**Kick-off: spraying drone, 100 litres**

Spraying contractors and large farms lose days when wet ground keeps tractors out, and small drones spend too much of the day refilling. We will build them an agricultural spraying multirotor drone, at 20,000 a year.

It carries 100 litres (100 kg) of pesticide or liquid fertiliser, and weighs 75 kg empty with its battery. It must withstand a pull-up at 1.8 times its laden weight and a 4 g landing with a full tank.

It sprays at least 25 litres a minute, from points at least 1.6 m apart. Drop size must be adjustable in flight between about 100 and 200 microns; fine drops may come at reduced flow. The pilot must always know how much liquid is left.

The battery exists already: 52 V, 41 Ah, 14.7 kg. Its body is 280 x 153 x 265 mm, with contacts facing down under an overhanging head. One pack must empty one tank, and is then changed by hand.

Customers fly from a pad 3.6 m square. For the road, one person folds the machine without tools or removing blades, into a space 2.0 m wide, 1.3 m long and 1.1 m high on a trailer. It must refuse to start unless everything that folds in the lifting structure is locked.

It flies itself by day and night, sees obstacles ahead and behind, and holds its height over the crop. It works at up to 40 °C in dust and chemical mist, and is hosed down every evening.

We are a casting and moulding house. We have no composite lay-up shop, and our assemblers work with ordinary hand tools.

**Design reasoning**

**What has to be lifted**

Laden, the machine should weigh 175 kg, or 1,717 N. A pull-up at 1.8 times that is 3,090 N, or 770 N an arm if there are four. The pad allows 3.6 m across the turning blades.

Four single rotors would each hover at 430 N, and losing one loses the aircraft. Eight separate rotors on a square grid could each be 1.2 m across and sweep 9.0 m², but they need eight folding arms and eight latches. I choose four arms with a rotor above and below each. Four 1,575 mm discs sweep 7.8 m², and the lower rotors work in the upper ones' wash. I accept that for half the folding joints and a second rotor on each arm. Laden, it can't replace a dead partner at the rear: that takes 2 x 235 = 470 N, of a peak of 460. How the machine then lands is still to be settled. Neighbouring arm tips stand about 1,640 mm apart, so the discs can hardly grow.

Each rotor has a 155 x 16 mm outrunner at 60 rpm a volt, without a gearbox. It gives 0.16 N m an ampere: 18 N m at 112 A for 230 N of lift, and 36 N m at 225 A for 460 N. Eight at peak lift 3,680 N. Two 6003 bearings carry each rotor.

**A tank round a battery**

A flat tank between the legs, 0.50 m wide, 0.64 m long and 0.27 m deep, holds at most 86 litres. So the tank gets a low belly under the battery and a tower behind it, with the filler on top. The pack drops between two frame castings, near the middle of the lift, and its contacts plug down into the rear one. The price is a load that sits aft: at 175 kg the rear rotors lift 235 N each and the front ones 195 N.

A float gauge reads badly in a tank of this shape, so I weigh it. Two load cells sit on a cross brace, and two with 20 mm pins on the rear frame. The belly stays about 10 mm below the battery, and its top is dished so that it doesn't bulge against the pack and falsify the weight. The tank is rotationally moulded HDPE, 3 mm thick.

**Getting 920 N past a hinge**

At full thrust, two rotors pull an arm up with 920 N. At the fold, 560 mm inboard, that is 515 N m. A hinge with only a locking pin needs clearance and would rattle whenever the load reverses. I press two milled faces together instead. A 12 mm hinge pin stands 51 mm to one side, and an over-centre lever draws an M8 link with 10 kN at 55 mm on the other. The pin answers with 10 x 55/51 = 10.8 kN. Together they press with 20.8 kN on lands 33 mm above and below the axis, so the joint opens at about 690 N m, a third above full thrust. With 8 kN it would open at 550 N m, only 7 per cent above. The pull must never fall below 7.5 kN, so I need the scatter of its setting. The price is a push of 163 N on the lever, instead of 130. Disc springs hold the preload, a sprung catch holds the lever, and a magnetic switch blocks starting with a latch open.

The hinge halves are forged 6061. Outboard is a bought carbon tube, 58 x 2.5 mm. At the socket's mouth it carries 920 N x 494 mm = 454 N m, or 78 MPa. Aluminium of that size would add 0.3 kg an arm. The inboard stub is 62 x 3 mm 6061; across its peg holes the rear one sees 118 MPa, even if it gets no help from its socket. The holes' edges see more, and their fatigue life has yet to be calculated.

At the frame the rear arm's moment is 920 N x 920 mm = 846 N m. Floor and deck stand 95 mm apart, so the deck takes 8.9 kN, through four shear sleeves at each arm. The two frames are A380 die-cast trays, joined by four extruded rails. One large casting would have to surround the battery bay, and needs a far bigger tool.

**Blades without lay-up**

The blades are glass-filled nylon. They are up to 15 mm thick, too much for one shot, so a spar of about 6 mm is moulded first and the skin over it. At 2,180 rpm I estimate a pull of 7.4 kN on each blade. A forged bridge ties the two studs together above the blades, so the studs don't stand as plain cantilevers. The blades pivot on the studs and lie back along the arm for transport.

The motor bell is die-cast, with deep webs from hub to studs. Motor base, controller cases and pump housings are castings too, since they shed heat. Covers and controller brackets are moulded, and their shapes open along the draw, with slides where a side opening needs one.

**Drops that don't depend on pressure**

With nozzles, drop size follows pressure and flow. A spinning disc separates them. At 15 litres a minute and 4,500 rpm, an 82 mm disc needs 0.25 kg/s x 471 rad/s x (0.041 m)² = 0.20 N m, exactly the motor's rating. At 4 litres a minute and 14,000 rpm it needs 0.16 N m. I expect drops of about 230 and 75 microns.

The discs hang on lances from the rear legs, 1.85 m apart. The lances fold forward, and a sprung pin locks them at both ends.

Each pump drives its impeller by magnets through a closed can, since a shaft seal would wear in gritty chemicals. It needs about 0.12 N m; the motor gives 0.2, and the magnets slip at 0.32.

**550 amperes, and everything else that bends**

Laden hover takes up to 550 A. Two copper bars spread it from the battery socket to the arms. Power and signal cables run through stub, hinge and tube; at the hinge they are braided and gripped on both sides. They leave by a slot into the controller bracket, where both controllers sit in the rotors' wash. Cables and hoses on the tank are tied to welded mounts, and the spray electronics part at one plug; the load cells and the rear radar have leads of their own.

Radars on the nose mast, at the back and under the front look ahead, behind and down. A laser scanner, a camera and a lamp complete them; all are bought.

**Building and opening it**

Rails and frames go together first, then legs and lances. The finished tank slides on to its rear pins, is screwed there from inside the tray and clamped to the brace. Boards, arms, looms, motors and controllers follow, then deck and nose, and last the blades and the battery. Battery, filler cap and strainer come out by hand. The fuses on the power board are awkward: the deck must come off.

**Check against the brief**

- Volume: 20,000 a year isn't shown yet. Nearly all pieces are cast, moulded, forged, extruded, headed, stamped or bought, but tools and cycle times are unplanned, above all for 320,000 blades.
- Payload: the volume is met, as the tank should hold about 106 litres to the brim; lifting it overloads the rear motors at first, as the next line shows.
- Empty mass, 75 kg: missed. The parts come to about 82 kg and the wiring to 5, so take-off is at 187 kg. The rear rotors then lift 250 N, 9 per cent above their continuous rating, until about 15 litres are sprayed. Losing 12 kg means a sixth of all but the battery, so I ask the buyer whether 87 kg will do.
- Pull-up: missed. At 187 kg the rear rotors need 1.8 x 250 = 450 N each, of a peak of 460, which leaves almost nothing for steering. The rear rotors must stand further aft, until all eight lift alike: 1,834/8 = 229 N, and 413 in the pull-up. The weight lies about 70 mm behind the middle of the rotors, so the rear ones go back twice that, on slanting stubs about 0.2 m longer. These spare the hinge, but the moment at the frame grows to 920 N x 1,120 mm = 1,030 N m, for which stubs, flange screws and deck must be checked, and the folding has to be worked out again. Hinge, castings and bonded joints are to be load-tested. The model below doesn't have the longer rear stubs yet, and they hold up its release.
- 4 g landing: to be tested, once legs, sockets and brace are calculated for 4 x 1,834 N = 7.3 kN. Each rear tank pin then takes about 1.9 kN.
- Spray: the spacing is met, with 1.85 m. The flow, an estimated 30 litres a minute, and the drop sizes are to be tested. At 200 microns the disc motors allow 2 x 15 x 200/230 = 26 litres, of 25 asked. Air drag comes on top; if it takes more than that margin, they must be stronger.
- Liquid left: weighed by four cells; accuracy with hoses attached is to be tested.
- One pack a tank: 41 Ah at 550 A lasts 4.5 minutes, and spraying takes 3.3, or 3.8 at 200 microns. That is tight with the flight out and back, and is to be tested. The pack's maker must confirm 550 A, and 1,260 A for seconds. At 100 microns, the finest that is asked, the torque of the disc motors allows about 15 x 100/230 = 6.5 litres a minute each. A tank then takes 7.7 minutes, so there it is missed. I ask the buyer whether fine drops may be flown with a part-filled tank.
- Hand battery change: met, with a turn button and a straight lift, once the blades are laid back.
- Pad: met by the present model, 3.25 m across the turning blades; to be checked with the longer rear stubs, which make it about 3.5 m.
- Folded: met by the present model, about 1.73 m wide, 1.08 m long and 0.975 m high over blades and mast, of 2.0, 1.3 and 1.1; open with the longer rear stubs. Levers, catches and lance pins work by hand.
- Locked before start: met for the arms, with a switch on each latch. Missed for the blades: they fold too, but have no lock and swing out as they spin. I ask the buyer whether that will do.
- Sensing: equipment fitted; to be tested.
- 40 °C, mist and hosing: to be tested. The spray electronics have gaskets and grommets. The plugs inside the frame are not sealed ones, the nose relies on sealant, and the motors have only varnish and bearing lips. Before release the plugs must be sealed, the stators potted and the motors' heat at 230 N worked out.
- Shop limits: no lay-up is needed, as tubes are bought and blades moulded. The screws take ordinary keys and screwdrivers, but welding the tank's fittings, bonding arms and motor parts and balancing the rotors need equipment and jigs. All these must reach the assemblers finished, from our moulders and the suppliers of tubes and motors.

The blade beside its bush, at an estimated 53 MPa, is the first piece I want on a spin rig, after a sum of its fatigue and creep when moist and warm.

design.py (build123d, millimetres) builds the pieces and their assembly, and ends with product, the parts list, where each made piece names the folder of its shop programs. Its other words: bodies: what moves as one, the first standing still; joins: how the copies of a body hold; joints: a tree, each at 0 in the pose drawn; stops: copies that meet at the end of a range; followers: pushed along until they touch; order: each copy with the way it comes from, and how far; show: about six seconds of the product at work; limbs: a latch, tab or flap that bends as part of its piece; carries: the load of its use; yearly: how many are made in a year; spec: the ratings, loads, sizes and flows of such a product; drives: what moves each axis; tools: tool points with their payload; balances: it walks, flies, swims or balances; harnesses: wires and cables with their ends, holds and runs, cut to length. Part 1 of 5:

FILE: design.py
"""Coaxial eight-rotor spraying drone with a 100 litre tank. The nose points to -y."""

import math
from collections import defaultdict
from contextlib import contextmanager
from functools import cache

from build123d import *


# ---------------------------------------------------------------- sizes
DRAFT = 1.5
CORE_DRAFT, FORGE_DRAFT = 3, 2
BOND_GAP = 0.2  # on the diameter of a bonded socket
CLEAR = {3: 3.4, 4: 4.5, 5: 5.5, 6: 6.6, 8: 8.4}

# Motor, along z from the face of the motor block
MOTOR_PCD = 76
FOOT_R, FOOT_T = 47, 5
BEARING_BORE, BEARING_D, BEARING_W = 17, 35, 10  # 6003-2RS
BEARING_Z = (4, 32)
CIRCLIP_D, CIRCLIP_T, CIRCLIP_GROOVE, BEARING_SPRING_T = 37, 1.5, 1.6, 1.5  # DIN 472
BASE_TOP = BEARING_Z[1] + BEARING_W
STATOR_D, STATOR_BORE, STATOR_H, STATOR_Z = 155, 112, 16, 24
SLOTS, POLES = 36, 42
BAND_D, BAND_BORE, BAND_Z, BELL_Z = 166, 161, 19, 47
MAGNET_Z, BAND_LEDGE = STATOR_Z - 1, 159
HUB_TOP, BOSS_TOP = 62, 73.5
BEAM_W, BEAM_Z, WEB_T, WEB_SWEEP = 18, 43.5, 5, 100  # the channel from the bell's hub to each stud boss
GRILLE_D, GRILLE_BORE, GRILLE_Z, GRILLE_H = 180, 152, 50, 25
GRILLE_SCREW_R, VENT_SCREW_R = 69, 33.5
VENT_SLOTS = 60
LEAD_R, LEAD_Z, LEAD_ANGLE = 66, 2, 145
STUD_R, STUD_D, COLLAR_T = 58, 12, 3
WASHER_T, BLADE_SPRING_T, ROOT_D, ROOT_T, BLADE_BUSH_D, BLADE_BUSH_BORE = 1.5, 0.7, 44, 15, 18, STUD_D + 0.06
BLADE_Z = BOSS_TOP + COLLAR_T + WASHER_T + ROOT_T / 2
BRIDGE_Z, BRIDGE_T, BRIDGE_BOSS = BLADE_Z + ROOT_T / 2 + WASHER_T + BLADE_SPRING_T, 5, 6.5
BRIDGE_SEAT, BRIDGE_SEAT_D = 3, STUD_D + 0.1  # the counterbore in which a stud's journal ends
ROTOR_D = 1575
BLADE_L = ROTOR_D / 2 - STUD_R
# along the blade: leading edge, trailing edge, thickness, edge land, pitch angle, rise
BLADE_ROWS = [(0, 19, -19, 13, 11, 0, 0), (30, 19, -20, 14, 10, 1, 0), (60, 23, -28, 14, 5, 4, 0.2), (95, 30, -47, 14, 2, 6, 0.8),
              (135, 35, -63, 13.5, 1, 11, 2), (190, 36, -65, 13, 1, 18, 4.5), (270, 33, -59, 11.5, 1, 15, 5.5), (370, 29, -51, 9.6, 1, 12, 7.5),
              (470, 25, -43, 7.8, 1, 10, 10), (570, 20, -36, 6, 1, 9, 13), (650, 16, -31, 4.4, 1, 8, 15.5), (700, 11, -28, 3, 1, 7, 17),
              (BLADE_L, 1, -26, 2, 1, 7, 18)]
SPAR_SHARE, SPAR_EYE_D, SPAR_L = 0.41, 35, 550  # of the blade's thickness
SPAR_PLAN = [(0, 14.5), (35, 14.5), (135, 30), (200, 31), (470, 20), (SPAR_L, 13), (SPAR_L, -1), (200, -32), (135, -32), (60, -22), (30, -15), (0, -14.5)]

# Arms: x runs outward along the tube, with its zero on the rotor axis
ARM_Z, DIHEDRAL = 700, 1.2
MOTOR_LEAN, CANT = 3, 3  # both motors lean in on the arm; the lower one is canted about it
ARM_ROOT = {"front": (209, -228), "rear": (259, 103)}
ARM_HEADING = {"front": -44, "rear": 51}
ARM_LENGTH = {"front": 850, "rear": 920}
BLADE_BEARING = {"front left": (194, 238), "front right": (334, 240), "rear left": (167, 149), "rear right": (1, 65)}  # upper, lower
TUBE_D, TUBE_WALL, STUB_D, STUB_WALL = 58, 2.5, 62, 3
BLOCK_W, BLOCK_H, BLOCK_X = 86, 96, (-40, 38)
FOLD_X, FOLD = -560, 139
HINGE_W, HINGE_PIN_Y, HINGE_PIN_D, BUSH_D, KNUCKLE_R = 76, 51, 12, 14, 12
KNUCKLE_Z, FORK_GAP, FORK_Z, SOCKET_FLOOR = 19.9, 21, 35, 8
ROOT_L, FORK_L, COLLAR_X = 66, 70, (49, 65)
FLANGE_W, FLANGE_T, FLANGE_L, FLANGE_SCREW, FLANGE_FLOOR = 80, 7, 45, 31.5, 5
ROOT_PEG, LAND_Y, FACE_STOCK, FACE_RELIEF = (34, 38.4), (0, 20), 0.6, 0.8
LATCH_Y, LINK_X, LINK_L, LINK_D, LINK_SWING = -55, 16, 48.5, 8, 32
CLEVIS_Z, CATCH_X, CATCH_Z, CAM_R, CAM_THROW, CAM_OVER = (9.6, 18), -17, 18, 13, 2, 10
BARREL_BORE, BARREL_D, BARREL_FLAT, DISC_SPRING_T, LEVER_BUSH_D, CAM_SEAT_T, CAM_SEAT_ARC = 16, 15.95, 6, 2.3, 18, 1.5, 21
LEVER_H, LEVER_SLOT, LEVER_BACK, LEVER_OPEN, CATCH_OPEN = 58, 13, -8, 126, 10
ESC_X, ESC_Y, ESC_L, ESC_W, BRACKET_H = -190, 67.5, 160, 78, 15
GASKET_T, GASKET_GAP = 2, 1.6  # squeezed by a fifth
ESC_DEPTH, ESC_BOSS_H, ESC_BOARD, BOARD_T = 23, 15, (148, 68), 1.6
ESC_STANDOFF, PAD_T, PAD_GAP = 3, 1, 0.8  # the pad is squeezed by a fifth
ESC_SUPPLY_X, ESC_PHASE_X, ESC_ROW, PAD_W, PIN_H = -1, 32, 22, 20, 13
SLEEVE_X, SLEEVE_WALL, SLEEVE_EAR = (-292, -66), 3, 43

# Frame
FLOOR_Z, FLOOR_T, FRAME_TOP, DECK_T, CLINCH_HOLE = 648, 4, 743, 3, 6.4
SPONGE_T, SPONGE_GAP, SHEAR_SLEEVE, SLEEVE_SEAT = 3, 2, (8, 10), 7.2
RAIL_X, RAIL_W, RAIL_H, RAIL_Y = 183, 50, 35, (-165, 30)
RAIL_BOLT_X, RAIL_BOLT_Y, RAIL_INNER_WALL = 167, (-152, -120, -15, 17), 4.5
REAR_WALL_Y = 134
BATTERY_W, BATTERY_Y, BATTERY_Z, BATTERY_HEAD_Z = 280, (-125, 28), (525, 790), 756
GUIDE_Y, SOCKET_Y, BATTERY_LATCH = -67, 84, (-102, 84)
BOARD_Z, POWER_BOARD, SIGNAL_BOARD, SIGNAL_Y = 660, (200, 70), (220, 70), -181
BAR_L, BAR_W, BAR_T, BAR_PITCH, LUG_X = 180, 18, 8, 24, (52, 80)

# Landing gear: each skid lies in a plane that leans in; its corners are (y, z)
LEG_D, LEG_WALL, SKID_X, LEG_LEAN, SKID_BEND_R = 32, 2, 362, 12.1, 70
SHOE_T, SHOE_Y = 3, (-224, 340)
SKID_Z = LEG_D / 2 + SHOE_T
SKID = [(-211, 634), (-334, SKID_Z), (-185, SKID_Z), (-82, 59), (200, 59), (300, SKID_Z), (498, SKID_Z), (69, 627)]
BRACE_D, BRACE_Z, BRACE_L, CELL_X, CELL_T = 25, 394, 510, 125, 12
LEG_SOCKET_L, LEG_BOLT, LEG_COLLAR_Z = 85, 60, 545

# Nose
NOSE_WALL, ROOF_Z, CHIN_Z, MASK_Z, MASK_BACK = 2.5, 789, 629, 657, -266
RADAR_Y, RADAR_D, RADAR_Z, RADAR_SEAM, HEIGHT = -272, 113, 797, 951, 975
RTK_AT, RTK_Z, AERIAL_AT = (170, -185), 802, (121, -238)
LIDAR_AT, LIDAR_HEADING = (-160, -298, 712), 205

# Spray unit
TANK_WALL, TANK_R, TANK_BLEND, TANK_TOP, TOWER_Y, NECK_Y, NECK_D, NECK_TOP = 3, 24, 8, 745, 148, 262, 180, 768
POCKET_Y, POD_Z, POD, LAMP_Z, SPRAY_BOARD = -160, 270, (128, 74, 36), 342, (116, 56)
PUMP_Y, PUMP_Z, SUMP_Z, OUTLET_X, VOLUTE_X, PUMP_END = 205, 88, 136, 70, 84, 142
LANCE_Z, LANCE_OFFSET, LANCE_HEADING, LANCE_L, LANCE_FOLD = 300, 58, 32, 668, 123
LANCE_D, LANCE_TUBE, SHELF_T = 25, (42, 486), 7
DISC_D, HOSE_D = 82, 14
BLADE_FOLD, STOW_SPLAY, LUG_T, NECK_PITCH = 112, {"front": 14, "rear": -17}, 3, 3

# ---------------------------------------------------------------- features
CUT, KEEP = Mode.SUBTRACT, Mode.INTERSECT
X, Y, Z = Vector(1, 0, 0), Vector(0, 1, 0), Vector(0, 0, 1)
ALONG_X = Plane.YZ  # sketches in (y, z), heights along x
ALONG_Y = Plane.ZX  # sketches in (z, x), heights along y
SIDES = (-1, 1)


def tan(angle):
    return math.tan(math.radians(angle))


def polar(r, angle):
    return r * math.cos(math.radians(angle)), r * math.sin(math.radians(angle))


def circle_of(r, count, start=0):
    return [polar(r, start + 360 * k / count) for k in range(count)]


def corners(u, v, centre=(0, 0)):
    return [(centre[0] + a * u, centre[1] + b * v) for a, b in ((-1, -1), (1, -1), (1, 1), (-1, 1))]


def both_sides(half):
    """A closed outline from its half on +x."""
    return [*half, *((-x, y) for x, y in reversed(half))]


def outline(points, r=0):
    """A polygon with rounded corners."""
    turn = sum(a[0] * b[1] - a[1] * b[0] for a, b in zip(points, [*points[1:], points[0]]))
    with BuildSketch(mode=Mode.PRIVATE) as sketch:
        Polygon(*(points if turn > 0 else points[::-1]), align=None)
        if r:
            fillet(sketch.vertices(), r)
    return sketch.sketch.face()


def rect(u0, u1, v0, v1, r=0):
    return outline([(u0, v0), (u1, v0), (u1, v1), (u0, v1)], r)


def disc(d, at=(0, 0)):
    return Face(Wire.make_circle(d / 2, Plane((*at, 0))))


def pad(sketch, start, end, draft=0, on=Plane.XY, mode=Mode.ADD):
    """Extrudes a sketch from one height to another; it narrows by the draft on the way."""
    if draft:
        far = Face(sketch.outer_wire().offset_2d(-abs(end - start) * tan(draft), Kind.INTERSECTION))
        solid = loft([sketch, Pos(0, 0, end - start) * far], ruled=True, mode=Mode.PRIVATE)
    else:
        solid = extrude(sketch, end - start, dir=Z, mode=Mode.PRIVATE)
    add([plane.offset(start) * solid.solid() for plane in (on if isinstance(on, list) else [on])], mode=mode)


def of_revolution(profile):
    return revolve(Face(Wire.make_polygon([(r, 0, z) for r, z in profile])), Axis.Z, mode=Mode.PRIVATE).solid()


def turned(profile, on=Plane.XY, mode=Mode.ADD, at=(0, 0)):
    """Revolves a profile of (radius, height)."""
    add(on.location * Pos(*at) * of_revolution(profile), mode=mode)


def posts(places, d, start, end, draft=0, on=Plane.XY, mode=Mode.ADD):
    """Round bosses or holes, d across at their start."""
    boss = of_revolution([(0, start), (d / 2, start), (d / 2 - abs(end - start) * tan(draft), end), (0, end)])
    add([on.location * Pos(*at) * boss for at in places], mode=mode)


def post(d, start, end, draft=0, on=Plane.XY, mode=Mode.ADD):
    posts([(0, 0)], d, start, end, draft, on, mode)


def spun(angle, on=Plane.XY):
    return Plane(on.location * Rot(0, 0, angle))


def fan(count, start=0, arc=360):
    """The planes of a pattern round z."""
    return [spun(start + arc * k / count) for k in range(count)]


def hole(at, along, d, depth, **more):
    return {"at": tuple(at), "along": tuple(along), "d": d, "depth": depth, **more}


def reamed(at, along, d, depth):
    return hole(at, along, round(d - 0.25, 2) if d > 13 else round(d - 0.2, 1), depth, ream=d)


PITCH = {3: 0.5, 4: 0.7, 5: 0.8, 6: 1, 8: 1.25, 10: 1.5, 12: 1.75, 14: 1.5, 26: 1.5}  # the last two are fine


def tapped(at, along, size, length):
    return hole(at, along, round(size - PITCH[size], 1), length + 2.5 * PITCH[size], tap=size, tap_depth=length, **({"pitch": PITCH[size]} if size > 12 else {}))


def drill(holes):
    """Drilled holes with their points; threads are plain, at the major diameter."""
    tools = []
    for h in holes:
        r, depth = h.get("ream", h["d"]) / 2, h["depth"]
        mouth = [(h["tap"] / 2, 0), (h["tap"] / 2, h["tap_depth"]), (r, h["tap_depth"])] if "tap" in h else [(r, 0)]
        profile = [(0, -1), (mouth[0][0], -1), *mouth[1:], (r, depth), (0, depth + 0.6 * r)]
        tools.append(Plane(h["at"], z_dir=h["along"]) * of_revolution(profile))
    add(tools, mode=CUT)


def thread(d, start, end, male=False, pitch=None):
    return {"male": male, "d": d, "pitch": pitch or PITCH[d], "from": tuple(start), "to": tuple(end)}


def axial_thread(d, pitch, start, end, male=False):
    return thread(d, (0, 0, start), (0, 0, end), male, pitch)


def core_radius(screw):
    """Of a moulding's bore, before its thread is cut."""
    return screw["d"] / 2 - 0.54 * screw["pitch"]


def chase(screw):
    post(screw["d"], screw["from"][2], screw["to"][2], mode=CUT)


def threads(holes):
    return [thread(h["tap"], h["at"], Vector(h["at"]) + Vector(h["along"]) * h["tap_depth"]) for h in holes if "tap" in h]


def block(x0, x1, y0, y1, z0, z1, mode=Mode.ADD):
    pad(rect(x0, x1, y0, y1), z0, z1, mode=mode)


def half_round(d, x0, x1):
    """Half a cylinder along x that lies on z = 0, with draft on its ends."""
    with BuildPart(mode=Mode.PRIVATE) as part:
        post(d, x0, x1, on=ALONG_X)
        pad(rect(x0, x1, -d, d), 0, d, 2, mode=KEEP)
    return part.part


def facet(a, b, c):
    """The plane through three corners, which run anticlockwise as seen from outside."""
    a, b, c = Vector(a), Vector(b), Vector(c)
    return tuple(a), tuple((b - a).cross(c - a))


def faceted(facets, inset=0, r=0):
    """The body behind facets (point, outward normal) and their mirror images in x = 0, with rounded edges."""
    with BuildPart(mode=Mode.PRIVATE) as part:
        Box(4000, 4000, 4000)
        for point, normal in facets:
            for side in SIDES if abs(normal[0]) > 1e-6 else (1,):
                plane = Plane((side * point[0], *point[1:]), z_dir=(side * normal[0], *normal[1:]))
                split(bisect_by=plane.offset(-max(r, inset)), keep=Keep.BOTTOM)
        if r > inset:
            offset(amount=r - inset, kind=Kind.ARC)
    return part.part


def mirrored(piece, plane):
    with BuildPart() as part:
        mirror(piece, plane)
    return part.part


def make_ring(d, bore, start, end):
    with BuildPart() as part:
        turned([(bore / 2, start), (d / 2, start), (d / 2, end), (bore / 2, end)])
    return part.part


# ---------------------------------------------------------------- motors and rotors
MOTOR_SCREWS = circle_of(MOTOR_PCD / 2, 4, 45)
MOTOR_BASE_HOLES = [hole((x, y, FOOT_T), -Z, CLEAR[6], 9) for x, y in MOTOR_SCREWS]
SEAT_Z = STATOR_Z - 3
BASE_UNDERSIDE = [(FOOT_R, 0), (FOOT_R + 4, SEAT_Z), (90, SEAT_Z), (90, -1), (FOOT_R, -1)]


BEARING_SEAT, FLOATING_SEAT = BEARING_D - 0.02, BEARING_D + 0.02  # N7, G6


def make_motor_base(machined=True):
    """Foot, bearing tube, eight ribs and the stator's seat. The bearing at the foot is held both ways, and the other floats on a spring"""
    seat, bore, free = STATOR_BORE / 2, BEARING_SEAT / 2, FLOATING_SEAT / 2
    low, high = BEARING_Z[0] + BEARING_W, BEARING_Z[1] - BEARING_SPRING_T
    with BuildPart() as part:
        pad(rect(19, 54.5, -2.2, 2.2), 0, 38, DRAFT, fan(8, 22.5))
        turned(BASE_UNDERSIDE, mode=CUT)
        post(2 * FOOT_R - 1, 0, FOOT_T, CORE_DRAFT)
        posts(circle_of(42, 4), 26, FOOT_T + 0.5, -0.5, 5, mode=CUT)
        post(45, 0, BASE_TOP, DRAFT)
        turned([(seat - 4, SEAT_Z), (seat + 2.5, SEAT_Z), (seat + 2.3, STATOR_Z + 0.3), (seat + 0.7, STATOR_Z + 0.3), (seat + 0.3, 40), (seat - 3.1, 40)])
        turned([(0, 0), (bore - 0.25, 0), (bore - 0.85, low - 0.4), (15.2, low - 0.4), (14.7, SEAT_Z), (15.2, high + 0.4), (bore - 0.75, high + 0.4),
                (bore - 0.25, BASE_TOP), (0, BASE_TOP)], mode=CUT)
        if machined:  # seats for two 6003 bearings
            turned([(0, 0), (bore + 0.5, 0), (bore, 0.5), (bore, low), (15.5, low), (15.5, high), (free, high), (free, BASE_TOP - 0.5),
                    (free + 0.5, BASE_TOP), (0, BASE_TOP)], mode=CUT)
            post(CIRCLIP_D, BEARING_Z[0] - CIRCLIP_GROOVE, BEARING_Z[0], mode=CUT)
            turned([(seat - 0.03, STATOR_Z), (seat + 2, STATOR_Z), (seat + 2, SEAT_Z), (70, SEAT_Z), (70, 40), (seat - 0.53, 40), (seat - 0.03, 39.5)], mode=CUT)
            drill(MOTOR_BASE_HOLES)
    return part.part


def make_circlip():
    with BuildPart() as part:
        pad((disc(CIRCLIP_D) - disc(31, (0.6, 0)) - rect(0, 20, -2, 2)).face(), -CIRCLIP_T, 0)
    return part.part


def make_stator():
    with BuildPart() as part:
        with BuildSketch(Plane.XY.offset(STATOR_Z)):
            Circle(STATOR_BORE / 2 + 4.5)
            with PolarLocations(STATOR_D / 2 - 9.1, SLOTS):
                Rectangle(18, 5.6)
            Circle(STATOR_BORE / 2, mode=CUT)
        extrude(amount=STATOR_H)
    return part.part


def make_winding():
    with BuildPart() as part:
        with Locations((0, 0, STATOR_Z + STATOR_H / 2)), PolarLocations(68.5, SLOTS):
            Box(14, 10, STATOR_H + 9)
            Box(14, 5.6, STATOR_H, mode=CUT)
        turned([(62.5, 17), (71, 17), (71, 20), (62.5, 20)])
        pad(rect(LEAD_R - 5, LEAD_R + 5, -14, 14, 4), LEAD_Z, 18)  # the three leads leave here
    return part.part


def make_magnet_ring():
    with BuildPart() as part:
        with BuildSketch(Plane.XY.offset(MAGNET_Z)):
            Circle(BAND_BORE / 2 - 0.05)
            Circle(STATOR_D / 2 + 0.5, mode=CUT)
            with PolarLocations(STATOR_D / 2 + 0.5, POLES):
                Rectangle(3.6, 1.6, mode=CUT)
        extrude(amount=STATOR_H + 2)
    return part.part


def make_rotor_band():
    """One turned bore centres bell and magnets, which stop on its ledge. The bonded rotor is balanced with putty, which is left out"""
    r, bore, ledge = BAND_D / 2, BAND_BORE / 2, BAND_LEDGE / 2
    with BuildPart() as part:
        turned([(ledge, BAND_Z), (r, BAND_Z), (r, BELL_Z), (bore + 0.5, BELL_Z), (bore, BELL_Z - 0.5), (bore, MAGNET_Z), (ledge, MAGNET_Z)])
    return part.part


def make_bearing_spacer():
    return make_ring(22, 18, BEARING_Z[0] + BEARING_W, BEARING_Z[1])


SHAFT = [(0, 0.8), (11, 0.8), (11, BEARING_Z[0]), (BEARING_BORE / 2, BEARING_Z[0]), (BEARING_BORE / 2, HUB_TOP - 5), (5.43, HUB_TOP - 2),
         (5.43, HUB_TOP), (6, HUB_TOP), (6, 81), (0, 81)]


def make_motor_shaft():
    with BuildPart() as part:
        turned(SHAFT)
    return part.part


GRILLE_SCREWS = circle_of(GRILLE_SCREW_R, 4, 45)
STUDS = circle_of(STUD_R, 2)
BELL_HOLES = [*(tapped((x, y, BOSS_TOP), -Z, 10, 17) for x, y in STUDS), *(tapped((x, y, GRILLE_Z + 5), -Z, 3, 10) for x, y in GRILLE_SCREWS)]


def make_motor_bell(machined=True):
    """Spoked wheel between shaft and band. Two deep webs carry the blades' flapping moment from the stud bosses to the hub."""
    rim, spigot = BAND_D / 2, BAND_BORE / 2 - 0.04
    with BuildPart() as part:
        pad(outline(corners(STUD_R, WEB_T / 2, (0, (BEAM_W - WEB_T) / 2))), BELL_Z, BOSS_TOP - 2, 2.5, fan(2))
        pad(rect(HUB_TOP, HUB_TOP + 3 * WEB_SWEEP, -13 - WEB_SWEEP, 13 + WEB_SWEEP, WEB_SWEEP), -BEAM_W, BEAM_W, on=ALONG_Y, mode=CUT)
        pad(outline(corners(STUD_R, BEAM_W / 2)), BELL_Z, BEAM_Z, 5)
        turned([(77, BELL_Z), (77.3, BELL_Z - 4), (spigot + 0.3, BELL_Z - 4), (spigot + 0.5, BELL_Z - 0.3), (rim - 0.05, BELL_Z - 0.3), (rim, BELL_Z),
                (rim - 0.2, GRILLE_Z), (77.3, GRILLE_Z)])
        pad(rect(11.5, 79, -4.5, 4.5), BELL_Z, GRILLE_Z - 0.3, 5, fan(8))
        pad(rect(11.5, 72, -2, 2), BELL_Z, GRILLE_Z + 4, CORE_DRAFT, [*fan(4, 45), *fan(2, 90)])
        turned([(0, BASE_TOP - 0.3), (11, BASE_TOP - 0.3), (11.1, BASE_TOP + 0.4), (13.4, BEAM_Z), (13.5, BELL_Z), (13, HUB_TOP), (0, HUB_TOP)])
        posts(STUDS, 21, BELL_Z, BOSS_TOP, DRAFT)
        posts(GRILLE_SCREWS, 7.6, BELL_Z, GRILLE_Z + 5, CORE_DRAFT)
        turned([(0, BASE_TOP - 0.3), (8, BASE_TOP - 0.3), (7.6, BELL_Z), (8.25, HUB_TOP), (0, HUB_TOP)], mode=CUT)
        posts(STUDS, 8.2, BOSS_TOP, BOSS_TOP - 21, 2.2, mode=CUT)
        if machined:
            r = BEARING_BORE / 2 - 0.01
            turned([(0, 40), (14, 40), (14, BASE_TOP), (r + 0.5, BASE_TOP), (r, BASE_TOP + 0.5), (r, HUB_TOP), (0, HUB_TOP)], mode=CUT)
            turned([(spigot - 0.5, BELL_Z - 4), (90, BELL_Z - 4), (90, GRILLE_Z), (rim - 0.25, GRILLE_Z), (rim - 0.25, BELL_Z), (spigot, BELL_Z), (spigot, BELL_Z - 3.5)], mode=CUT)
            drill(BELL_HOLES)
    return part.part


GRILLE_INSIDE = [(GRILLE_BORE / 2 + 0.2, GRILLE_Z), (GRILLE_BORE / 2, GRILLE_Z + 5), (GRILLE_BORE / 2 + 0.5, GRILLE_Z + GRILLE_H)]


def make_motor_grille():
    """Fan ring: three hoops, and vanes that lie along the four slides."""
    r0, r1, z0, z1 = GRILLE_BORE / 2, GRILLE_D / 2, GRILLE_Z, GRILLE_Z + GRILLE_H
    mid = (z0 + z1) / 2
    with BuildPart() as part:
        with BuildSketch(Plane.XY.offset(z0 + 0.5)):
            with PolarLocations(0, 4):
                for y in (-38, -19, 0, 19, 38):
                    Polygon((60, y - 1.1), (92, y - 0.6), (92, y + 0.6), (60, y + 1.1), align=None)
            with PolarLocations(82, 4, 45):
                Rectangle(20, 2.4)
            Circle(r1 - 0.3, mode=KEEP)
        extrude(amount=GRILLE_H - 1)
        turned([(r0 - 1, z0), (r1, z0), (r1, z0 + 1.5), (r0 - 1, z0 + 1.9)])
        turned([(r0 - 1, mid - 1), (r1, mid - 0.6), (r1, mid + 0.6), (r0 - 1, mid + 1)])
        turned([(r0 - 1, z1 - 1.9), (r1, z1 - 1.5), (r1, z1), (r0 - 1, z1)])
        turned([(0, z0), *GRILLE_INSIDE, (0, z1)], mode=CUT)
        pad(rect(GRILLE_SCREW_R - 5, r0 + 2, -5, 5, 2), z0 + 5, z0 + 7, on=fan(4, 45))
        posts(GRILLE_SCREWS, CLEAR[3], z0 + 5, z0 + 7, mode=CUT)
    return part.part


VENT_SCREWS = circle_of(VENT_SCREW_R, 2)


def make_vent_ring(side):
    """side: where the phase leads leave, behind a gusset."""
    with BuildPart() as part:
        pad(rect(-33.4, -30.4, -80, 80), 0, -22, 1)
        pad(outline([(side * y, z) for y, z in ((45.5, 0), (70, 0), (55, -22), (46.5, -22))]), -40, 0, on=ALONG_X, mode=KEEP)
        turned([(FOOT_R + 1.5, 0), (78, 0), (79, 2), (84, 14), (82.4, 14), (77.4, 2), (FOOT_R + 1.5, 2)])
        with Locations((0, 0, 8)), PolarLocations(81, VENT_SLOTS):
            Box(8, 3.4, 6, mode=CUT)
        pad(rect(VENT_SCREW_R - 3.6, FOOT_R + 6, -4, 4, 3), 0, 2, on=fan(2))
        posts(VENT_SCREWS, CLEAR[3], 0, 2, mode=CUT)
        pad(rect(LEAD_R - 11, LEAD_R + 9, -16, 16, 6), 0, 2, on=spun(side * LEAD_ANGLE), mode=CUT)
    return part.part


STUD_SHOULDER = BRIDGE_Z + BRIDGE_SEAT - BOSS_TOP
STUD = [(0, -14), (5, -14), (5, -1.5), (4.5, -1.5), (4.5, 0), (12, 0), (12, COLLAR_T), (STUD_D / 2, COLLAR_T), (STUD_D / 2, STUD_SHOULDER), (3.6, STUD_SHOULDER),
        (3.6, STUD_SHOULDER + 1.5), (4, STUD_SHOULDER + 1.5), (4, STUD_SHOULDER + 14.5), (0, STUD_SHOULDER + 14.5)]
STUD_FLATS = 21


def make_blade_stud():
    with BuildPart() as part:
        turned(STUD)
        pad(outline(circle_of(STUD_FLATS / math.sqrt(3), 6)), -20, 50, mode=KEEP)
    return part.part


def make_blade_washer():
    return make_ring(40, STUD_D + 0.3, 0, WASHER_T)


BRIDGE_HOLES = [hole((x, y, BRIDGE_BOSS), -Z, CLEAR[8], 9) for x, y in STUDS]


def make_bridge_plate(machined=True):
    """Its two counterbores sit on the studs' journals and tie one blade's pull to the other's"""
    with BuildPart() as part:
        pad(outline(both_sides([(30, -21), (77, -16), (77, 16), (30, 21)]), 14), 0, BRIDGE_T, 5)
        posts(STUDS, 24, BRIDGE_T, BRIDGE_BOSS, 40)
        for side in SIDES:
            pad(rect(side * 25 - 4.5, side * 25 + 4.5, -19, 19, 3), 0, -13, 5)
        pad(rect(-15, 15, -13, 13, 6), BRIDGE_T, 3, 10, mode=CUT)
        if machined:
            drill(BRIDGE_HOLES)
            posts(STUDS, BRIDGE_SEAT_D, 0, BRIDGE_SEAT, mode=CUT)
    return part.part


AEROFOIL = [(0, 0), (0.04, 0.6), (0.12, 0.92), (0.25, 1), (0.5, 0.64), (0.76, 0.24), (1, 0)]  # share of the chord, of the thickness
AEROFOIL_STEPS = [math.sqrt(f) for f, _ in AEROFOIL]


def aerofoil_points(x, lead, trail, thick, land, pitch, rise):
    chord, camber = lead - trail, 0.04 * min(pitch / 7, 1)
    return [[Vector(x, lead - f * chord, rise + (lead - f * chord) * tan(pitch) + camber * chord * (4 * f * (1 - f) - 0.7)
                    + side * (land + (thick - land) * t) / 2) for f, t in AEROFOIL] for side in (1, -1)]


def aerofoil(*row):
    """A cambered section across the blade, with a land at each edge."""
    top, bottom = aerofoil_points(*row)
    return Face(Wire([Edge.make_spline(top, parameters=AEROFOIL_STEPS), Edge.make_line(top[-1], bottom[-1]),
                      Edge.make_spline(bottom, parameters=AEROFOIL_STEPS), Edge.make_line(bottom[0], top[0])]))


def faired(rows):
    """Twice as many rows, with the corners between them cut."""
    return [rows[0], *(tuple(u + f * (v - u) for u, v in zip(a, b)) for a, b in zip(rows, rows[1:]) for f in (0.25, 0.75)), rows[-1]]


BLADE_SECTIONS = faired(faired(BLADE_ROWS))


def gate_flat(d):
    """On the back of an eye"""
    r, h = d / 2, ROOT_T / 2
    pad(outline([(-h, -r - 1), (h, -r - 1), (h, 0.62 - r), (0, 0.5 - r), (-h, 0.62 - r)]), -9, 9, on=ALONG_Y, mode=CUT)


@cache
def blade_body():
    r, h = ROOT_D / 2, ROOT_T / 2
    with BuildPart() as part:
        loft([aerofoil(*row) for row in BLADE_SECTIONS], ruled=True)
        turned([(0, -h), (r - 1, -h), (r - 0.2, 0.8 - h), (r, 0), (r - 0.2, h - 0.8), (r - 1, h), (0, h)])
        gate_flat(ROOT_D)
    return part.part


@cache
def spar_body():
    """The spar, with pips at its thickest line that are still too long."""
    r, h = SPAR_EYE_D / 2, SPAR_SHARE * ROOT_T / 2
    with BuildPart() as part:
        loft([aerofoil(x, lead, trail, SPAR_SHARE * thick, SPAR_SHARE * land, *rest) for x, lead, trail, thick, land, *rest in BLADE_SECTIONS], ruled=True)
        pad(outline(SPAR_PLAN), -40, 40, mode=KEEP)
        turned([(0, -h), (r - 0.2, -h), (r, 0), (r - 0.2, h), (0, h)])
        for row in BLADE_ROWS[5:9]:
            top, bottom = aerofoil_points(*row)
            turned([(0, -9), (1.3, -9), (1.8, 0), (1.3, 9), (0, 9)], Plane((top[3] + bottom[3]) / 2))
        gate_flat(SPAR_EYE_D)
    return part.part


@cache
def make_anticlockwise_spar():
    """A blade's first shot, whose pips centre it in the second mould."""
    with BuildPart() as part:
        add(spar_body())
        add(blade_body(), mode=KEEP)
        post(BLADE_BUSH_D, -ROOT_T, ROOT_T, mode=CUT)
    return part.part


def gate_stub():
    """What is left on the spar when its gate is cut."""
    return Pos(0.85 - SPAR_EYE_D / 2, 0, 0) * Box(1, 3.2, 3.8, mode=Mode.PRIVATE)


@cache
def make_anticlockwise_blade():
    """At full thrust, 2,180 rpm, it pulls 7.4 kN with its spar: 53 MPa beside the bush and 15 MPa in the neck. Even moist, it is free of flutter to 2,650 rpm."""
    with BuildPart() as part:
        add(blade_body())
        add(spar_body(), mode=CUT)
        add(gate_stub(), mode=CUT)
        post(BLADE_BUSH_D, -ROOT_T, ROOT_T, mode=CUT)
    return part.part


def make_clockwise_spar():
    return mirrored(make_anticlockwise_spar(), Plane.XZ)


def make_blade_bush():
    """Moulded into the blade's eye."""
    return make_ring(BLADE_BUSH_D, BLADE_BUSH_BORE, -ROOT_T / 2, ROOT_T / 2)


def make_clockwise_blade():
    return mirrored(make_anticlockwise_blade(), Plane.XZ)


# ---------------------------------------------------------------- arms
TUBE_SCREW_X, COVER_SCREW_X, SEAT_STOCK = -24, 16, 2.4


def motor_seats(hand):
    return [Rot(0, -hand * MOTOR_LEAN, 0) * Pos(0, 0, way * BLOCK_H / 2) * Rot(90 - 90 * way - way * CANT / 2, 0, 0) for way in (1, -1)]


def block_holes(hand):
    return [*(tapped((seat * Pos(*at)).position, -seat.z_axis.direction, size, length) for seat in motor_seats(hand)
              for places, size, length in ((MOTOR_SCREWS, 6, 13), (VENT_SCREWS, 3, 8)) for at in places),
            *(tapped((TUBE_SCREW_X, side * BLOCK_W / 2, 0), -side * Y, 6, 17) for side in SIDES),
            *(tapped((COVER_SCREW_X, side * BLOCK_W / 2, 0), -side * Y, 3, 8) for side in SIDES)]


def wedge(w, h, r):
    """The block's outline across the arm: its two motor seats close toward +y by the cant."""
    return outline([(y, math.copysign(h / 2 - y * tan(CANT / 2), z)) for y, z in corners(w / 2, 1)], r)


def block_section():
    with BuildSketch() as section:
        add(wedge(BLOCK_W, BLOCK_H + 2 * SEAT_STOCK, 6))
        add(wedge(BLOCK_W - 5, BLOCK_H - 9, 3), mode=CUT)
        Circle(TUBE_D / 2 + 3)
        Rectangle(BLOCK_W - 2, 11)
        with GridLocations(2 * MOTOR_SCREWS[0][1], 0, 2, 1):
            Rectangle(10, BLOCK_H - 4)
        Circle(TUBE_D / 2 - 1, mode=CUT)
    return section.sketch.face()


def make_motor_block(hand):
    r, (mouth, tip) = (TUBE_D + BOND_GAP) / 2, BLOCK_X
    with BuildPart() as part:
        pad(block_section(), *BLOCK_X, on=ALONG_X)
        turned([(0, mouth), (r + 0.8, mouth), (r, mouth + 0.8), (r, tip), (0, tip)], ALONG_X, CUT)
        for seat in motor_seats(hand):
            split(bisect_by=Plane(seat), keep=Keep.BOTTOM)
        drill(block_holes(hand))
    return part.part


COVER_BACK, COVER_SIDE = -12, BLOCK_W / 2 + 2.8


def cover_seat():
    with BuildPart(mode=Mode.PRIVATE) as part:
        pad(outline(corners(BLOCK_W / 2 + 0.55, 60)), COVER_BACK, BLOCK_X[1], 0.6, ALONG_X)
        pad(outline(corners(BLOCK_W / 2 - 0.5, BLOCK_H / 2 - 6.2)), BLOCK_X[1], BLOCK_X[1] + 4.5, 55, ALONG_X)
    return part.part


def make_block_cover():
    """Closes the arm's tip, with a six-sided panel on its face and a pad on each cheek."""
    face, high = BLOCK_X[1] + 7, BLOCK_H / 2 - 3.2
    panel = [(0, -37), (29, -24), (29, 24), (0, 37), (-29, 24), (-29, -24)]
    with BuildPart() as part:
        plan = [(COVER_BACK, COVER_SIDE), (face - 6, COVER_SIDE), (face, COVER_SIDE - 9)]
        pad(outline([*plan, *((x, -y) for x, y in reversed(plan))]), -high, high)
        pad(rect(-60, 60, -high, high), COVER_BACK, face, 0.8, ALONG_X, KEEP)
        add(cover_seat(), mode=CUT)
        pad(outline(inset(panel, -3.5), 11.5), face, face - 0.8, 40, ALONG_X, CUT)
        pad(outline(panel, 8), face - 0.8, face + 1.2, 40, ALONG_X)
        for side in SIDES:
            cheek = [(z * 0.85, COVER_SCREW_X + y * 0.6) for y, z in panel]
            pad(outline(cheek, 6), side * COVER_SIDE, side * (COVER_SIDE + 1.8), 40, ALONG_Y)
            posts([(0, COVER_SCREW_X)], 6.4, side * (COVER_SIDE + 1.8), side * COVER_SIDE, 2, ALONG_Y, CUT)
        posts([(0, COVER_SCREW_X)], CLEAR[3], -60, 60, on=ALONG_Y, mode=CUT)
    return part.part


LOOM_SLOT = (ESC_X - 72, ESC_X - 4, 11)  # from, to, half its height


def make_arm_tube(hand):
    """Pegged at both ends; the turn between its two pairs of holes sets the motors' cant."""
    with BuildPart() as part:
        add(ALONG_X * make_ring(TUBE_D, TUBE_D - 2 * TUBE_WALL, FOLD_X + SOCKET_FLOOR, BLOCK_X[1]))
        pad(rect(-LOOM_SLOT[2] - 1, LOOM_SLOT[2] + 1, *LOOM_SLOT[:2], 8), 0, 40, on=ALONG_Y, mode=CUT)
        posts([(0, TUBE_SCREW_X)], 6.1, -40, 40, on=ALONG_Y, mode=CUT)
        posts([(FOLD_X + ROOT_PEG[0], 0)], 5.1, -40, 40, on=Plane(Rot(-hand * CANT / 2, 0, 0)), mode=CUT)
    return part.part


ANCHOR_X, LOOM_D = -292, 21


def make_loom_anchor():
    """A bung in the arm's tube that grips the loom beyond the hinge"""
    r = TUBE_D / 2 - TUBE_WALL
    with BuildPart() as part:
        turned([(LOOM_D / 2 + 2, -7), (r - 1.5, -7), (r, -4), (r, 4), (r - 1.5, 7), (LOOM_D / 2 + 2, 7), (LOOM_D / 2, 4), (LOOM_D / 2, -4)])
    return part.part


def lug(plan, z0, z1):
    """A lug of the hinge forgings, with draft both ways from the joint's face."""
    lean = 60 * tan(DRAFT)
    with BuildPart(mode=Mode.PRIVATE) as part:
        pad(plan, z0, z1)
        pad(outline([(z0 + lean, -60), (z0, 0), (z0 + lean, 60), (z1 - lean, 60), (z1, 0), (z1 - lean, -60)]), -99, 99, on=ALONG_Y, mode=KEEP)
    return part.part


def knuckle(way, heel=()):
    with BuildSketch() as plan:
        with Locations((0, HINGE_PIN_Y)):
            Circle(KNUCKLE_R)
        add(outline([(0, 15), (way * 40, 15), (way * 40, 26), (way * 9, HINGE_PIN_Y + 8), (0, HINGE_PIN_Y + 8)]))
        if heel:
            add(outline([(-8, HINGE_PIN_Y + 8), heel, (9, HINGE_PIN_Y + 8)]))
    return plan.sketch.face()


def hinge_body(way, length, tube_d):
    """Square at the joint's face, running out into a round socket."""
    with BuildPart(mode=Mode.PRIVATE) as part:
        turned([(0, 0), (46, 0), (45, way * 16), (tube_d / 2 + 4.2, way * 44), (tube_d / 2 + 3.6, way * length), (0, way * length)], ALONG_X)
        pad(outline(corners(HINGE_W / 2, HINGE_W / 2), 23), 0, way * length, FORGE_DRAFT, ALONG_X, KEEP)
    return part.part


def socket(way, floor, mouth, tube_d, machined, stock=1, draft=2.5):
    """Cuts a tube's socket, raw or bored, and the cable way behind it."""
    r = (tube_d + BOND_GAP) / 2
    left, taper = (0, 0) if machined else (stock, (mouth - floor) * tan(draft))
    wall = [(r - left - taper, way * floor), (r - left, way * (mouth - 0.8 - left))]
    turned([(0, 0), (r - 2, 0), (r - 3, way * 1.5), (r - 2.9 - 1.3 * stock, way * floor), *wall, (r + 0.8, way * mouth), (0, way * mouth)], ALONG_X, CUT)


HEEL = (HINGE_PIN_Y - HINGE_W / 2) / (-math.cos(math.radians(FOLD)) - math.sin(math.radians(FOLD)) * tan(FORGE_DRAFT))  # meets the fork when folded
MILLED_Y, RELIEF_Y = HINGE_W / 2 + 0.3, HINGE_W / 2 + 0.6
STUB_SCREW_X, PEG_Z = {"flange": 32, "fork": -57}, 36.4
DETECTOR_X, DETECTOR_NECK, CATCH_FOOT, SIDE_RIB_Y = (-4.5, -14), 14, 3, 39.5  # its lead and its screw; the sleeve that takes the lead through the wall
CATCH_SEAT = Pos(0, -SIDE_RIB_Y, 0) * Rot(90, 0, 0) * Rot(0, -1, 0) * Pos(-47, 0, 0)  # on the fork's side, under the lever
ROOT_HOLES = [reamed((0, HINGE_PIN_Y, KNUCKLE_Z), -Z, BUSH_D, 2 * KNUCKLE_Z + 3), reamed((LINK_X, LATCH_Y, CLEVIS_Z[1]), -Z, BARREL_BORE, 2 * CLEVIS_Z[1] + 3),
              *(tapped((ROOT_PEG[0], 0, side * ROOT_PEG[1]), -side * Z, 5, 11.5) for side in SIDES)]
BOLT_SEAT = BARREL_FLAT + 2 * DISC_SPRING_T
LINK_STOP = Vector(LINK_X, LATCH_Y) + Vector(BOLT_SEAT + 0.9 * LINK_D, 6.5).rotate(Axis.Z, LINK_SWING)  # meets the bolt's head when it has swung clear
CAM_SHUT = Vector(LINK_X - LINK_L, LATCH_Y) + Vector(polar(CAM_THROW, -CAM_OVER))
DETECTOR_LEAD, DETECTOR_SCREW = ((CATCH_SEAT * Pos(x, 0, 0)).position for x in DETECTOR_X)
FORK_HOLES = [reamed((0, HINGE_PIN_Y, FORK_Z), -Z, HINGE_PIN_D, 2 * FORK_Z + 3),
              *(tapped((STUB_SCREW_X["fork"], 0, side * PEG_Z), -side * Z, 5, 7.5) for side in SIDES),
              hole(DETECTOR_LEAD, -CATCH_SEAT.z_axis.direction, 5, 10), tapped(DETECTOR_SCREW, -CATCH_SEAT.z_axis.direction, 3, 8.5)]


def peg_ribs(x, z=PEG_Z):
    """Seats of the two screws that peg a bonded tube."""
    pad(outline(corners(7.5, z + abs(x) * tan(1))), 0, x + math.copysign(7, x), 1, ALONG_X)


def land_stock(way, tube_d):
    """What the forging has to spare on the two lands of its joint face."""
    for land in ((outline(corners(HINGE_W / 2, HINGE_W / 2), 23) & rect(*LAND_Y, -50, 50)) - disc(tube_d + BOND_GAP - 4)).faces():
        pad(land, 0, -way * FACE_STOCK, on=ALONG_X)


def make_arm_root(machined=True):
    """It bears on the fork with two bare milled lands, 33 above and below the axis. Latch and pin press them with 20.8 kN, so that they stay shut to 690 N m."""
    with BuildPart() as part:
        add(hinge_body(1, ROOT_L, TUBE_D))
        add(lug(knuckle(1, (0, HINGE_PIN_Y + HEEL)), -KNUCKLE_Z - 1.1, KNUCKLE_Z + 1.1))
        clevis = outline([(0, -26), (0, LATCH_Y - 14), (LINK_X + 8, LATCH_Y - 13.2), (LINK_X + 16, LATCH_Y - 4), (LINK_X + 31, -26)])
        for side in SIDES:
            add(lug(clevis, *sorted(side * z for z in CLEVIS_Z)))
        pad(outline([(0, -28), *((x, LINK_STOP.Y + (x - LINK_STOP.X) * tan(DRAFT)) for x in (0, 31)), (43, -28)]), -12, 12)
        peg_ribs(*ROOT_PEG)
        socket(1, SOCKET_FLOOR, ROOT_L, TUBE_D, machined)
        pad(rect(-2.5, 2.5, -40, 40), ROOT_L, COLLAR_X[0] - 4, 2, ALONG_X, CUT)
        if machined:
            for side in SIDES:
                block(-20, 50, MILLED_Y, 80, side * KNUCKLE_Z, side * 31.9, CUT)
            for y0, y1 in ((-80, LAND_Y[0]), (LAND_Y[1], RELIEF_Y)):
                block(-1, FACE_RELIEF, y0, y1, -50, 50, CUT)
            drill(ROOT_HOLES)
        else:
            land_stock(1, TUBE_D)
    return part.part


def catch_outline():
    """The lug behind which the eccentric beds; its lip keeps the shut latch from swinging off."""
    r = CAM_R + CAM_SEAT_T
    with BuildSketch(mode=Mode.PRIVATE) as plan:
        add(outline([(0, -28), (0, LATCH_Y - 8), (CATCH_X, LATCH_Y - 7.4), (CATCH_X, -28)]))
        add([disc(2 * r, (CAM_SHUT.X, CAM_SHUT.Y)), rect(CAM_SHUT.X, CAM_SHUT.X + r, CAM_SHUT.Y, 0)], mode=CUT)
    return plan.sketch.face()


def make_hinge_fork(machined=True):
    with BuildPart() as part:
        add(hinge_body(-1, FORK_L, STUB_D))
        for side in SIDES:
            add(lug(knuckle(-1), *sorted((side * (FORK_GAP - 1.1), side * (FORK_Z + 0.7)))))
            add(lug(catch_outline(), *sorted((side * (LINK_D / 2 + 0.5), side * CATCH_Z))))
        peg_ribs(STUB_SCREW_X["fork"])
        pad(rect(-SIDE_RIB_Y, -20, -10.5, 10.5), 0, -FORK_L, 1, ALONG_X)
        socket(-1, SOCKET_FLOOR, FORK_L, STUB_D, machined)
        if machined:
            block(-50, 20, MILLED_Y, 80, -FORK_GAP, FORK_GAP, CUT)
            for side in SIDES:
                block(-50, 20, MILLED_Y, 80, side * FORK_Z, side * 47, CUT)
            drill(FORK_HOLES)
        else:
            land_stock(-1, STUB_D)
    return part.part


CAM_SEAT_TAIL = 12


def cam_seat_plan(end):
    return outline(both_sides([(CATCH_Z - 0.5, -CAM_SEAT_TAIL), (CATCH_Z - 0.5, end), (5, end), (5, -6)]))


def make_cam_seat():
    """Lines the catch under the eccentric, and is greased"""
    r = CAM_R + CAM_SEAT_T
    lip = polar(2 * r, CAM_SEAT_ARC - 90)
    with BuildPart() as part:
        pad(((disc(2 * r, (0, r)) - disc(2 * CAM_R, (0, r))) & outline([(0, r), (0, -r), (lip[0], r + lip[1])])).face(), -20, 20, on=ALONG_X)
        block(-20, 20, -CAM_SEAT_TAIL, 0, 0, CAM_SEAT_T)
        pad(cam_seat_plan(r), 0, r, mode=KEEP)
    return part.part


COLLAR_MID, COLLAR_EAR, COLLAR_GAP, COLLAR_EAR_T = sum(COLLAR_X) / 2, 42, 1, 10
COLLAR_SEAT = [(0, 44), (TUBE_D / 2 + 4.2, 44), (TUBE_D / 2 + 3.6, ROOT_L), (0, ROOT_L)]
COLLAR_HOLES = [hole((COLLAR_MID, COLLAR_EAR, COLLAR_EAR_T), -Z, CLEAR[5], 12), tapped((COLLAR_MID, -COLLAR_EAR, COLLAR_GAP), Z, 5, 11)]

def make_root_collar(machined=True):
    """Half of the collar that squeezes the slit root on the bonded tube."""
    with BuildPart() as part:
        add(half_round(TUBE_D + 15, *COLLAR_X))
        pad(rect(*COLLAR_X, -COLLAR_EAR - 6.5, COLLAR_EAR + 6.5, 3), 0, COLLAR_EAR_T, 2)
        block(0, 99, -60, 60, 0, COLLAR_GAP, CUT)
        turned(COLLAR_SEAT, ALONG_X, CUT)
        if machined:
            drill(COLLAR_HOLES)
    return part.part


FLANGE_SCREWS = corners(FLANGE_SCREW, FLANGE_SCREW)
FLANGE_HOLES = [*(hole((FLANGE_T, y, z), -X, CLEAR[6], 9) for y, z in FLANGE_SCREWS),
                *(tapped((STUB_SCREW_X["flange"], 0, side * PEG_Z), -side * Z, 5, 7.5) for side in SIDES)]


def make_stub_flange(machined=True):
    with BuildPart() as part:
        pad(outline(corners(FLANGE_W / 2, FLANGE_W / 2), 9), 0, FLANGE_T, 2, ALONG_X)
        turned([(0, 0), (38.5, 0), (38.5, FLANGE_T), (36, FLANGE_T + 3), (34, FLANGE_L), (0, FLANGE_L)], ALONG_X)
        peg_ribs(STUB_SCREW_X["flange"])
        socket(1, FLANGE_FLOOR, FLANGE_L, STUB_D, machined, 0.3, 1.3)
        if machined:
            drill(FLANGE_HOLES)
    return part.part


def stub_length(end):
    return ARM_LENGTH[end] + FOLD_X


def stub_holes(end):
    pegs = [hole((x, 0, side * STUB_D / 2), -side * Z, 5.2, 5) for x in (STUB_SCREW_X["flange"], stub_length(end) + STUB_SCREW_X["fork"]) for side in SIDES]
    return [*pegs, hole((stub_length(end) + DETECTOR_LEAD.X, -STUB_D / 2, 0), Y, 6, 5)]


def make_stub_tube(end):
    with BuildPart() as part:
        add(ALONG_X * make_ring(STUB_D, STUB_D - 2 * STUB_WALL, FLANGE_FLOOR, stub_length(end) - SOCKET_FLOOR))
        drill(stub_holes(end))
    return part.part


def make_hinge_bush():
    with BuildPart() as part:
        turned([(HINGE_PIN_D / 2 + 0.02, -11), (BUSH_D / 2 + 0.01, -11), (BUSH_D / 2 + 0.01, 0), (10, 0), (10, 1), (HINGE_PIN_D / 2 + 0.02, 1)])
    return part.part


def make_hinge_pin():
    """ISO 7379 shoulder screw."""
    r, grip = HINGE_PIN_D / 2 - 0.015, 2 * FORK_Z
    with BuildPart() as part:
        turned([(0, -grip - 16), (5, -grip - 16), (5, -grip), (r, -grip), (r, 0), (9, 0), (9, 7.2), (8.2, 8), (0, 8)])
        pad(outline(circle_of(3.46, 6)), 8, 3, mode=CUT)
    return part.part


BARREL_HOLES, BARREL_NOTCH, BARREL_NUT_L = [hole((BARREL_FLAT, 0, 0), -X, 8.2, BARREL_BORE)], 20, 50


def make_latch_barrel():
    """The draw bolt's pivot. A key laid along the arm sets the bolt until the lever shuts with 163 N, which draws 10 kN and squeezes the two disc springs by 0.6."""
    with BuildPart() as part:
        post(BARREL_D, -CLEVIS_Z[1], CLEVIS_Z[1])
        block(BARREL_FLAT, BARREL_D, -9, 9, -BARREL_NOTCH / 2, BARREL_NOTCH / 2, CUT)
        drill(BARREL_HOLES)
    return part.part


def make_barrel_nut():
    with BuildPart() as part:
        post(BARREL_D, -BARREL_NUT_L / 2, BARREL_NUT_L / 2)
        chamfer(part.edges().filter_by(GeomType.CIRCLE), 0.5)
        post(LINK_D, -BARREL_D, BARREL_D, on=ALONG_X, mode=CUT)
    return part.part


LEVER_GAP, LEVER_TAPER, LEVER_MAGNET = LINK_D + 0.6, 6, Vector(-19.5, 4.5)
LEVER_HOLES = [reamed((0, 0, LEVER_H / 2 + 1), -Z, LEVER_BUSH_D, LEVER_H + 3), hole(LEVER_MAGNET, -Y, 6.1, 3), hole((-31.6, LEVER_BACK, 0), Y, 14, 14)]


def lever_section():
    """An eccentric that shuts past dead centre, a pad for the detector's magnet, and a paddle whose tip rests on the stub."""
    rest, face = -LATCH_Y - STUB_D / 2, LEVER_MAGNET.Y
    with BuildSketch() as section:
        with Locations(polar(CAM_THROW, -CAM_OVER)):
            Circle(CAM_R)
        add(outline([(0, LEVER_BACK), (-43, LEVER_BACK), (-86, rest - 11), (-100, rest - 11), (-100, rest - 7), (-88, rest - 7), (-87, rest), (-82, rest),
                     (-80, rest - 8.5), (-42, LEVER_BACK + 5), (-26, LEVER_BACK + 5), (-24.5, face), (0, face)], 1.5))
    return section.sketch.face()


def make_latch_lever():
    with BuildPart() as part:
        pad(lever_section(), -40, 40)
        pad(outline([(side * (LEVER_H / 2 + x * tan(LEVER_TAPER)), x) for side, x in ((-1, -110), (1, -110), (1, 20), (-1, 20))]), -30, 30, on=ALONG_Y, mode=KEEP)
        pad(rect(-LEVER_GAP / 2, LEVER_GAP / 2, -LEVER_SLOT, 20), -30, 30, on=ALONG_Y, mode=CUT)
        drill(LEVER_HOLES)
    return part.part


CATCH_BACK, CATCH_LEG, HOOK_Z, HOOK_TOP = -22, 1.8, 25.1, 32
HOOK_X = CATCH_BACK - HOOK_Z * tan(1)


def make_lever_catch():
    """A sprung hook that comes through the shut lever; a thumb pushes it aside"""
    front = CATCH_BACK + CATCH_LEG
    with BuildPart() as part:
        pad(outline([(0, CATCH_BACK), (HOOK_Z, HOOK_X), (HOOK_Z, HOOK_X - 2.4), (HOOK_Z + 0.8, HOOK_X - 2.35), (HOOK_TOP, HOOK_X + 0.2),
                     (HOOK_TOP, front - HOOK_TOP * tan(1)), (0, front)]), -4, 4, on=ALONG_Y)
        pad(rect(-40, 0, -3.4, 3.4), 0, HOOK_TOP, 1, mode=KEEP)
        pad(rect(CATCH_BACK + 0.3, 0, -9, 9, 2), 0, CATCH_FOOT, 1)
        for x, d in zip(DETECTOR_X, (4.8, CLEAR[3])):
            posts([(x, 0)], d, 0, CATCH_FOOT, mode=CUT)
    return part.part


def make_arm_detector():
    """Lies 3 under the magnet of the shut lever, which comes so near only with the arm spread and the link hooked."""
    with BuildPart() as part:
        pad(rect(-19, 0, -9, 9, 3), 0, 6, 8)
        posts([(DETECTOR_X[0], 0)], 4.6, 0, -DETECTOR_NECK)
        posts([(DETECTOR_X[1], 0)], CLEAR[3], 0, 6, mode=CUT)
    return part.part


def make_grommet(bore, d, wall, barb=1):
    """For a hole of d in a wall that lies under z = 0."""
    r = d / 2
    with BuildPart() as part:
        turned([(bore / 2, -wall - 2), (r - 0.2, -wall - 2), (r + barb, -wall - 0.4), (r + barb, -wall), (r, -wall), (r, 0), (r + 2, 0), (r + 2, 2), (bore / 2, 2)])
    return part.part


ESC_BOLTS = corners(ESC_L / 2 + 3, ESC_W / 2 - 8)
ESC_BOARD_SCREWS = [*corners(ESC_BOARD[0] / 2 - 4.5, ESC_BOARD[1] / 2 - 4.5), *((ESC_PHASE_X, side * ESC_ROW / 2) for side in SIDES)]
ESC_SUPPLY_HOLES, ESC_PHASE_HOLES = ([(ESC_SUPPLY_X, side * ESC_ROW / 2) for side in SIDES], 6), ([(ESC_PHASE_X, k * ESC_ROW) for k in (-1, 0, 1)], 6)
SLEEVE_BOLTS = [(SLEEVE_X[0] + 30 + 58 * k, side * (SLEEVE_EAR - 7)) for k in range(4) for side in SIDES]
SLEEVE_GAP, SLEEVE_FLANGE, SLEEVE_BOSS = 0.5, 4.5, 9.5
CASE_HOLES = [*(hole((x, y, ESC_BOSS_H), -Z, CLEAR[4], ESC_BOSS_H + 2) for x, y in ESC_BOLTS),
              *(tapped((x, y, ESC_DEPTH - ESC_STANDOFF), Z, 3, 6.5) for x, y in ESC_BOARD_SCREWS)]


def make_controller_bracket():
    """Half a sleeve, with the frame that both controllers close. Its cable ways are filled with sealant after wiring, which is left out"""
    r, centre = TUBE_D / 2, Plane((ESC_X, ESC_Y, 0))
    with BuildPart() as part:
        for way in SIDES:
            add(Rot(90 - 90 * way, 0, 0) * half_round(TUBE_D + 2 * SLEEVE_WALL, *SLEEVE_X))
            pad(rect(*SLEEVE_X, -20, SLEEVE_FLANGE + 0.45), 0, way * SLEEVE_EAR, 0.7)
            pad(rect(-ESC_L / 2, ESC_L / 2, -ESC_W / 2 - 9, ESC_W / 2, 6), 0, way * BRACKET_H, 1, centre)
            posts(ESC_BOLTS, 10, 0, way * (BRACKET_H + GASKET_GAP), 1, centre)  # the case stops on these
            pad(outline(corners(ESC_L / 2 + 1.5, ESC_W / 2 - 2)), way * (BRACKET_H + GASKET_GAP), way * BRACKET_H, 1, centre, CUT)
            for x, _ in SLEEVE_BOLTS[::2]:
                pad(rect(x - 4.3, x + 4.3, -20, SLEEVE_BOSS), 0, way * SLEEVE_EAR, 0.7)
        block(-400, 0, -60, SLEEVE_GAP, -60, 60, CUT)
        post(2 * r, -400, 0, on=ALONG_X, mode=CUT)
        for way in SIDES:
            pad(outline(corners(ESC_L / 2 - 3, ESC_W / 2 - 3), 4), way * BRACKET_H, 0, 1, centre, CUT)
            pad(rect(ESC_L / 2 - 8, ESC_L / 2 + 8, -17, 13), way * BRACKET_H, way * 2, 3, centre, CUT)  # phase leads
            posts(ESC_BOLTS, 5, way * (BRACKET_H + GASKET_GAP), 0, 1, centre, CUT)
        pad(rect(-LOOM_SLOT[2] - 0.5, LOOM_SLOT[2] + 0.5, *LOOM_SLOT[:2], 6), 20, 40, 2, ALONG_Y, CUT)
        posts([(z, x) for x, z in SLEEVE_BOLTS], 3.3, 0, SLEEVE_BOSS, on=ALONG_Y, mode=CUT)
    return part.part


def make_arm_sleeve(rest=False):
    """The other half of the sleeve, lying on z = 0. On the front arms it carries the cradle for the folded rear arm."""
    r = TUBE_D / 2
    with BuildPart() as part:
        add(half_round(TUBE_D + 2 * SLEEVE_WALL, *SLEEVE_X))
        pad(rect(*SLEEVE_X, -SLEEVE_EAR, SLEEVE_EAR, 5), 0, SLEEVE_FLANGE, 2)
        for x in (SLEEVE_X[0] + 48, SLEEVE_X[1] - 50):
            add(half_round(TUBE_D + 12, x - 2.5, x + 2.5))
        if rest:
            x, seat = SLEEVE_X[0] + 12, 66
            with BuildPart():
                pad(outline(both_sides([(43, 0), (36, 38), (34, 84)])), x - 9, x + 9, on=ALONG_X)
                pad(rect(x - 2.6, x + 2.6, -50, 50), 0, 84, 0.7, mode=KEEP)
                post(TUBE_D, x - 9, x + 9, on=Plane((0, 0, seat), x_dir=Y, z_dir=X), mode=CUT)
                pad(outline(both_sides([(r - 0.1, seat - 2), (r + 2, 85)])), x - 9, x + 9, on=ALONG_X, mode=CUT)
        block(-400, 0, -60, 60, 0, SLEEVE_GAP, CUT)
        post(TUBE_D, -400, 0, on=ALONG_X, mode=CUT)
        for x0, x1 in ((SLEEVE_X[0] + 62, SLEEVE_X[1] - 92), (SLEEVE_X[1] - 42, SLEEVE_X[1] - 10)):
            for side in SIDES:
                pad(rect(x0, x1, side * 13 - 8, side * 13 + 8, 5), 36, 15, 3, mode=CUT)
        posts(SLEEVE_BOLTS, CLEAR[4], 0, 6, mode=CUT)
    return part.part


PADS = [(ESC_PHASE_X + side * (6 + PAD_W / 2), 0) for side in SIDES]  # behind the high and the low transistors


def pad_plan():
    return outline(corners(PAD_W / 2, ESC_BOARD[1] / 2 - 1), 2)
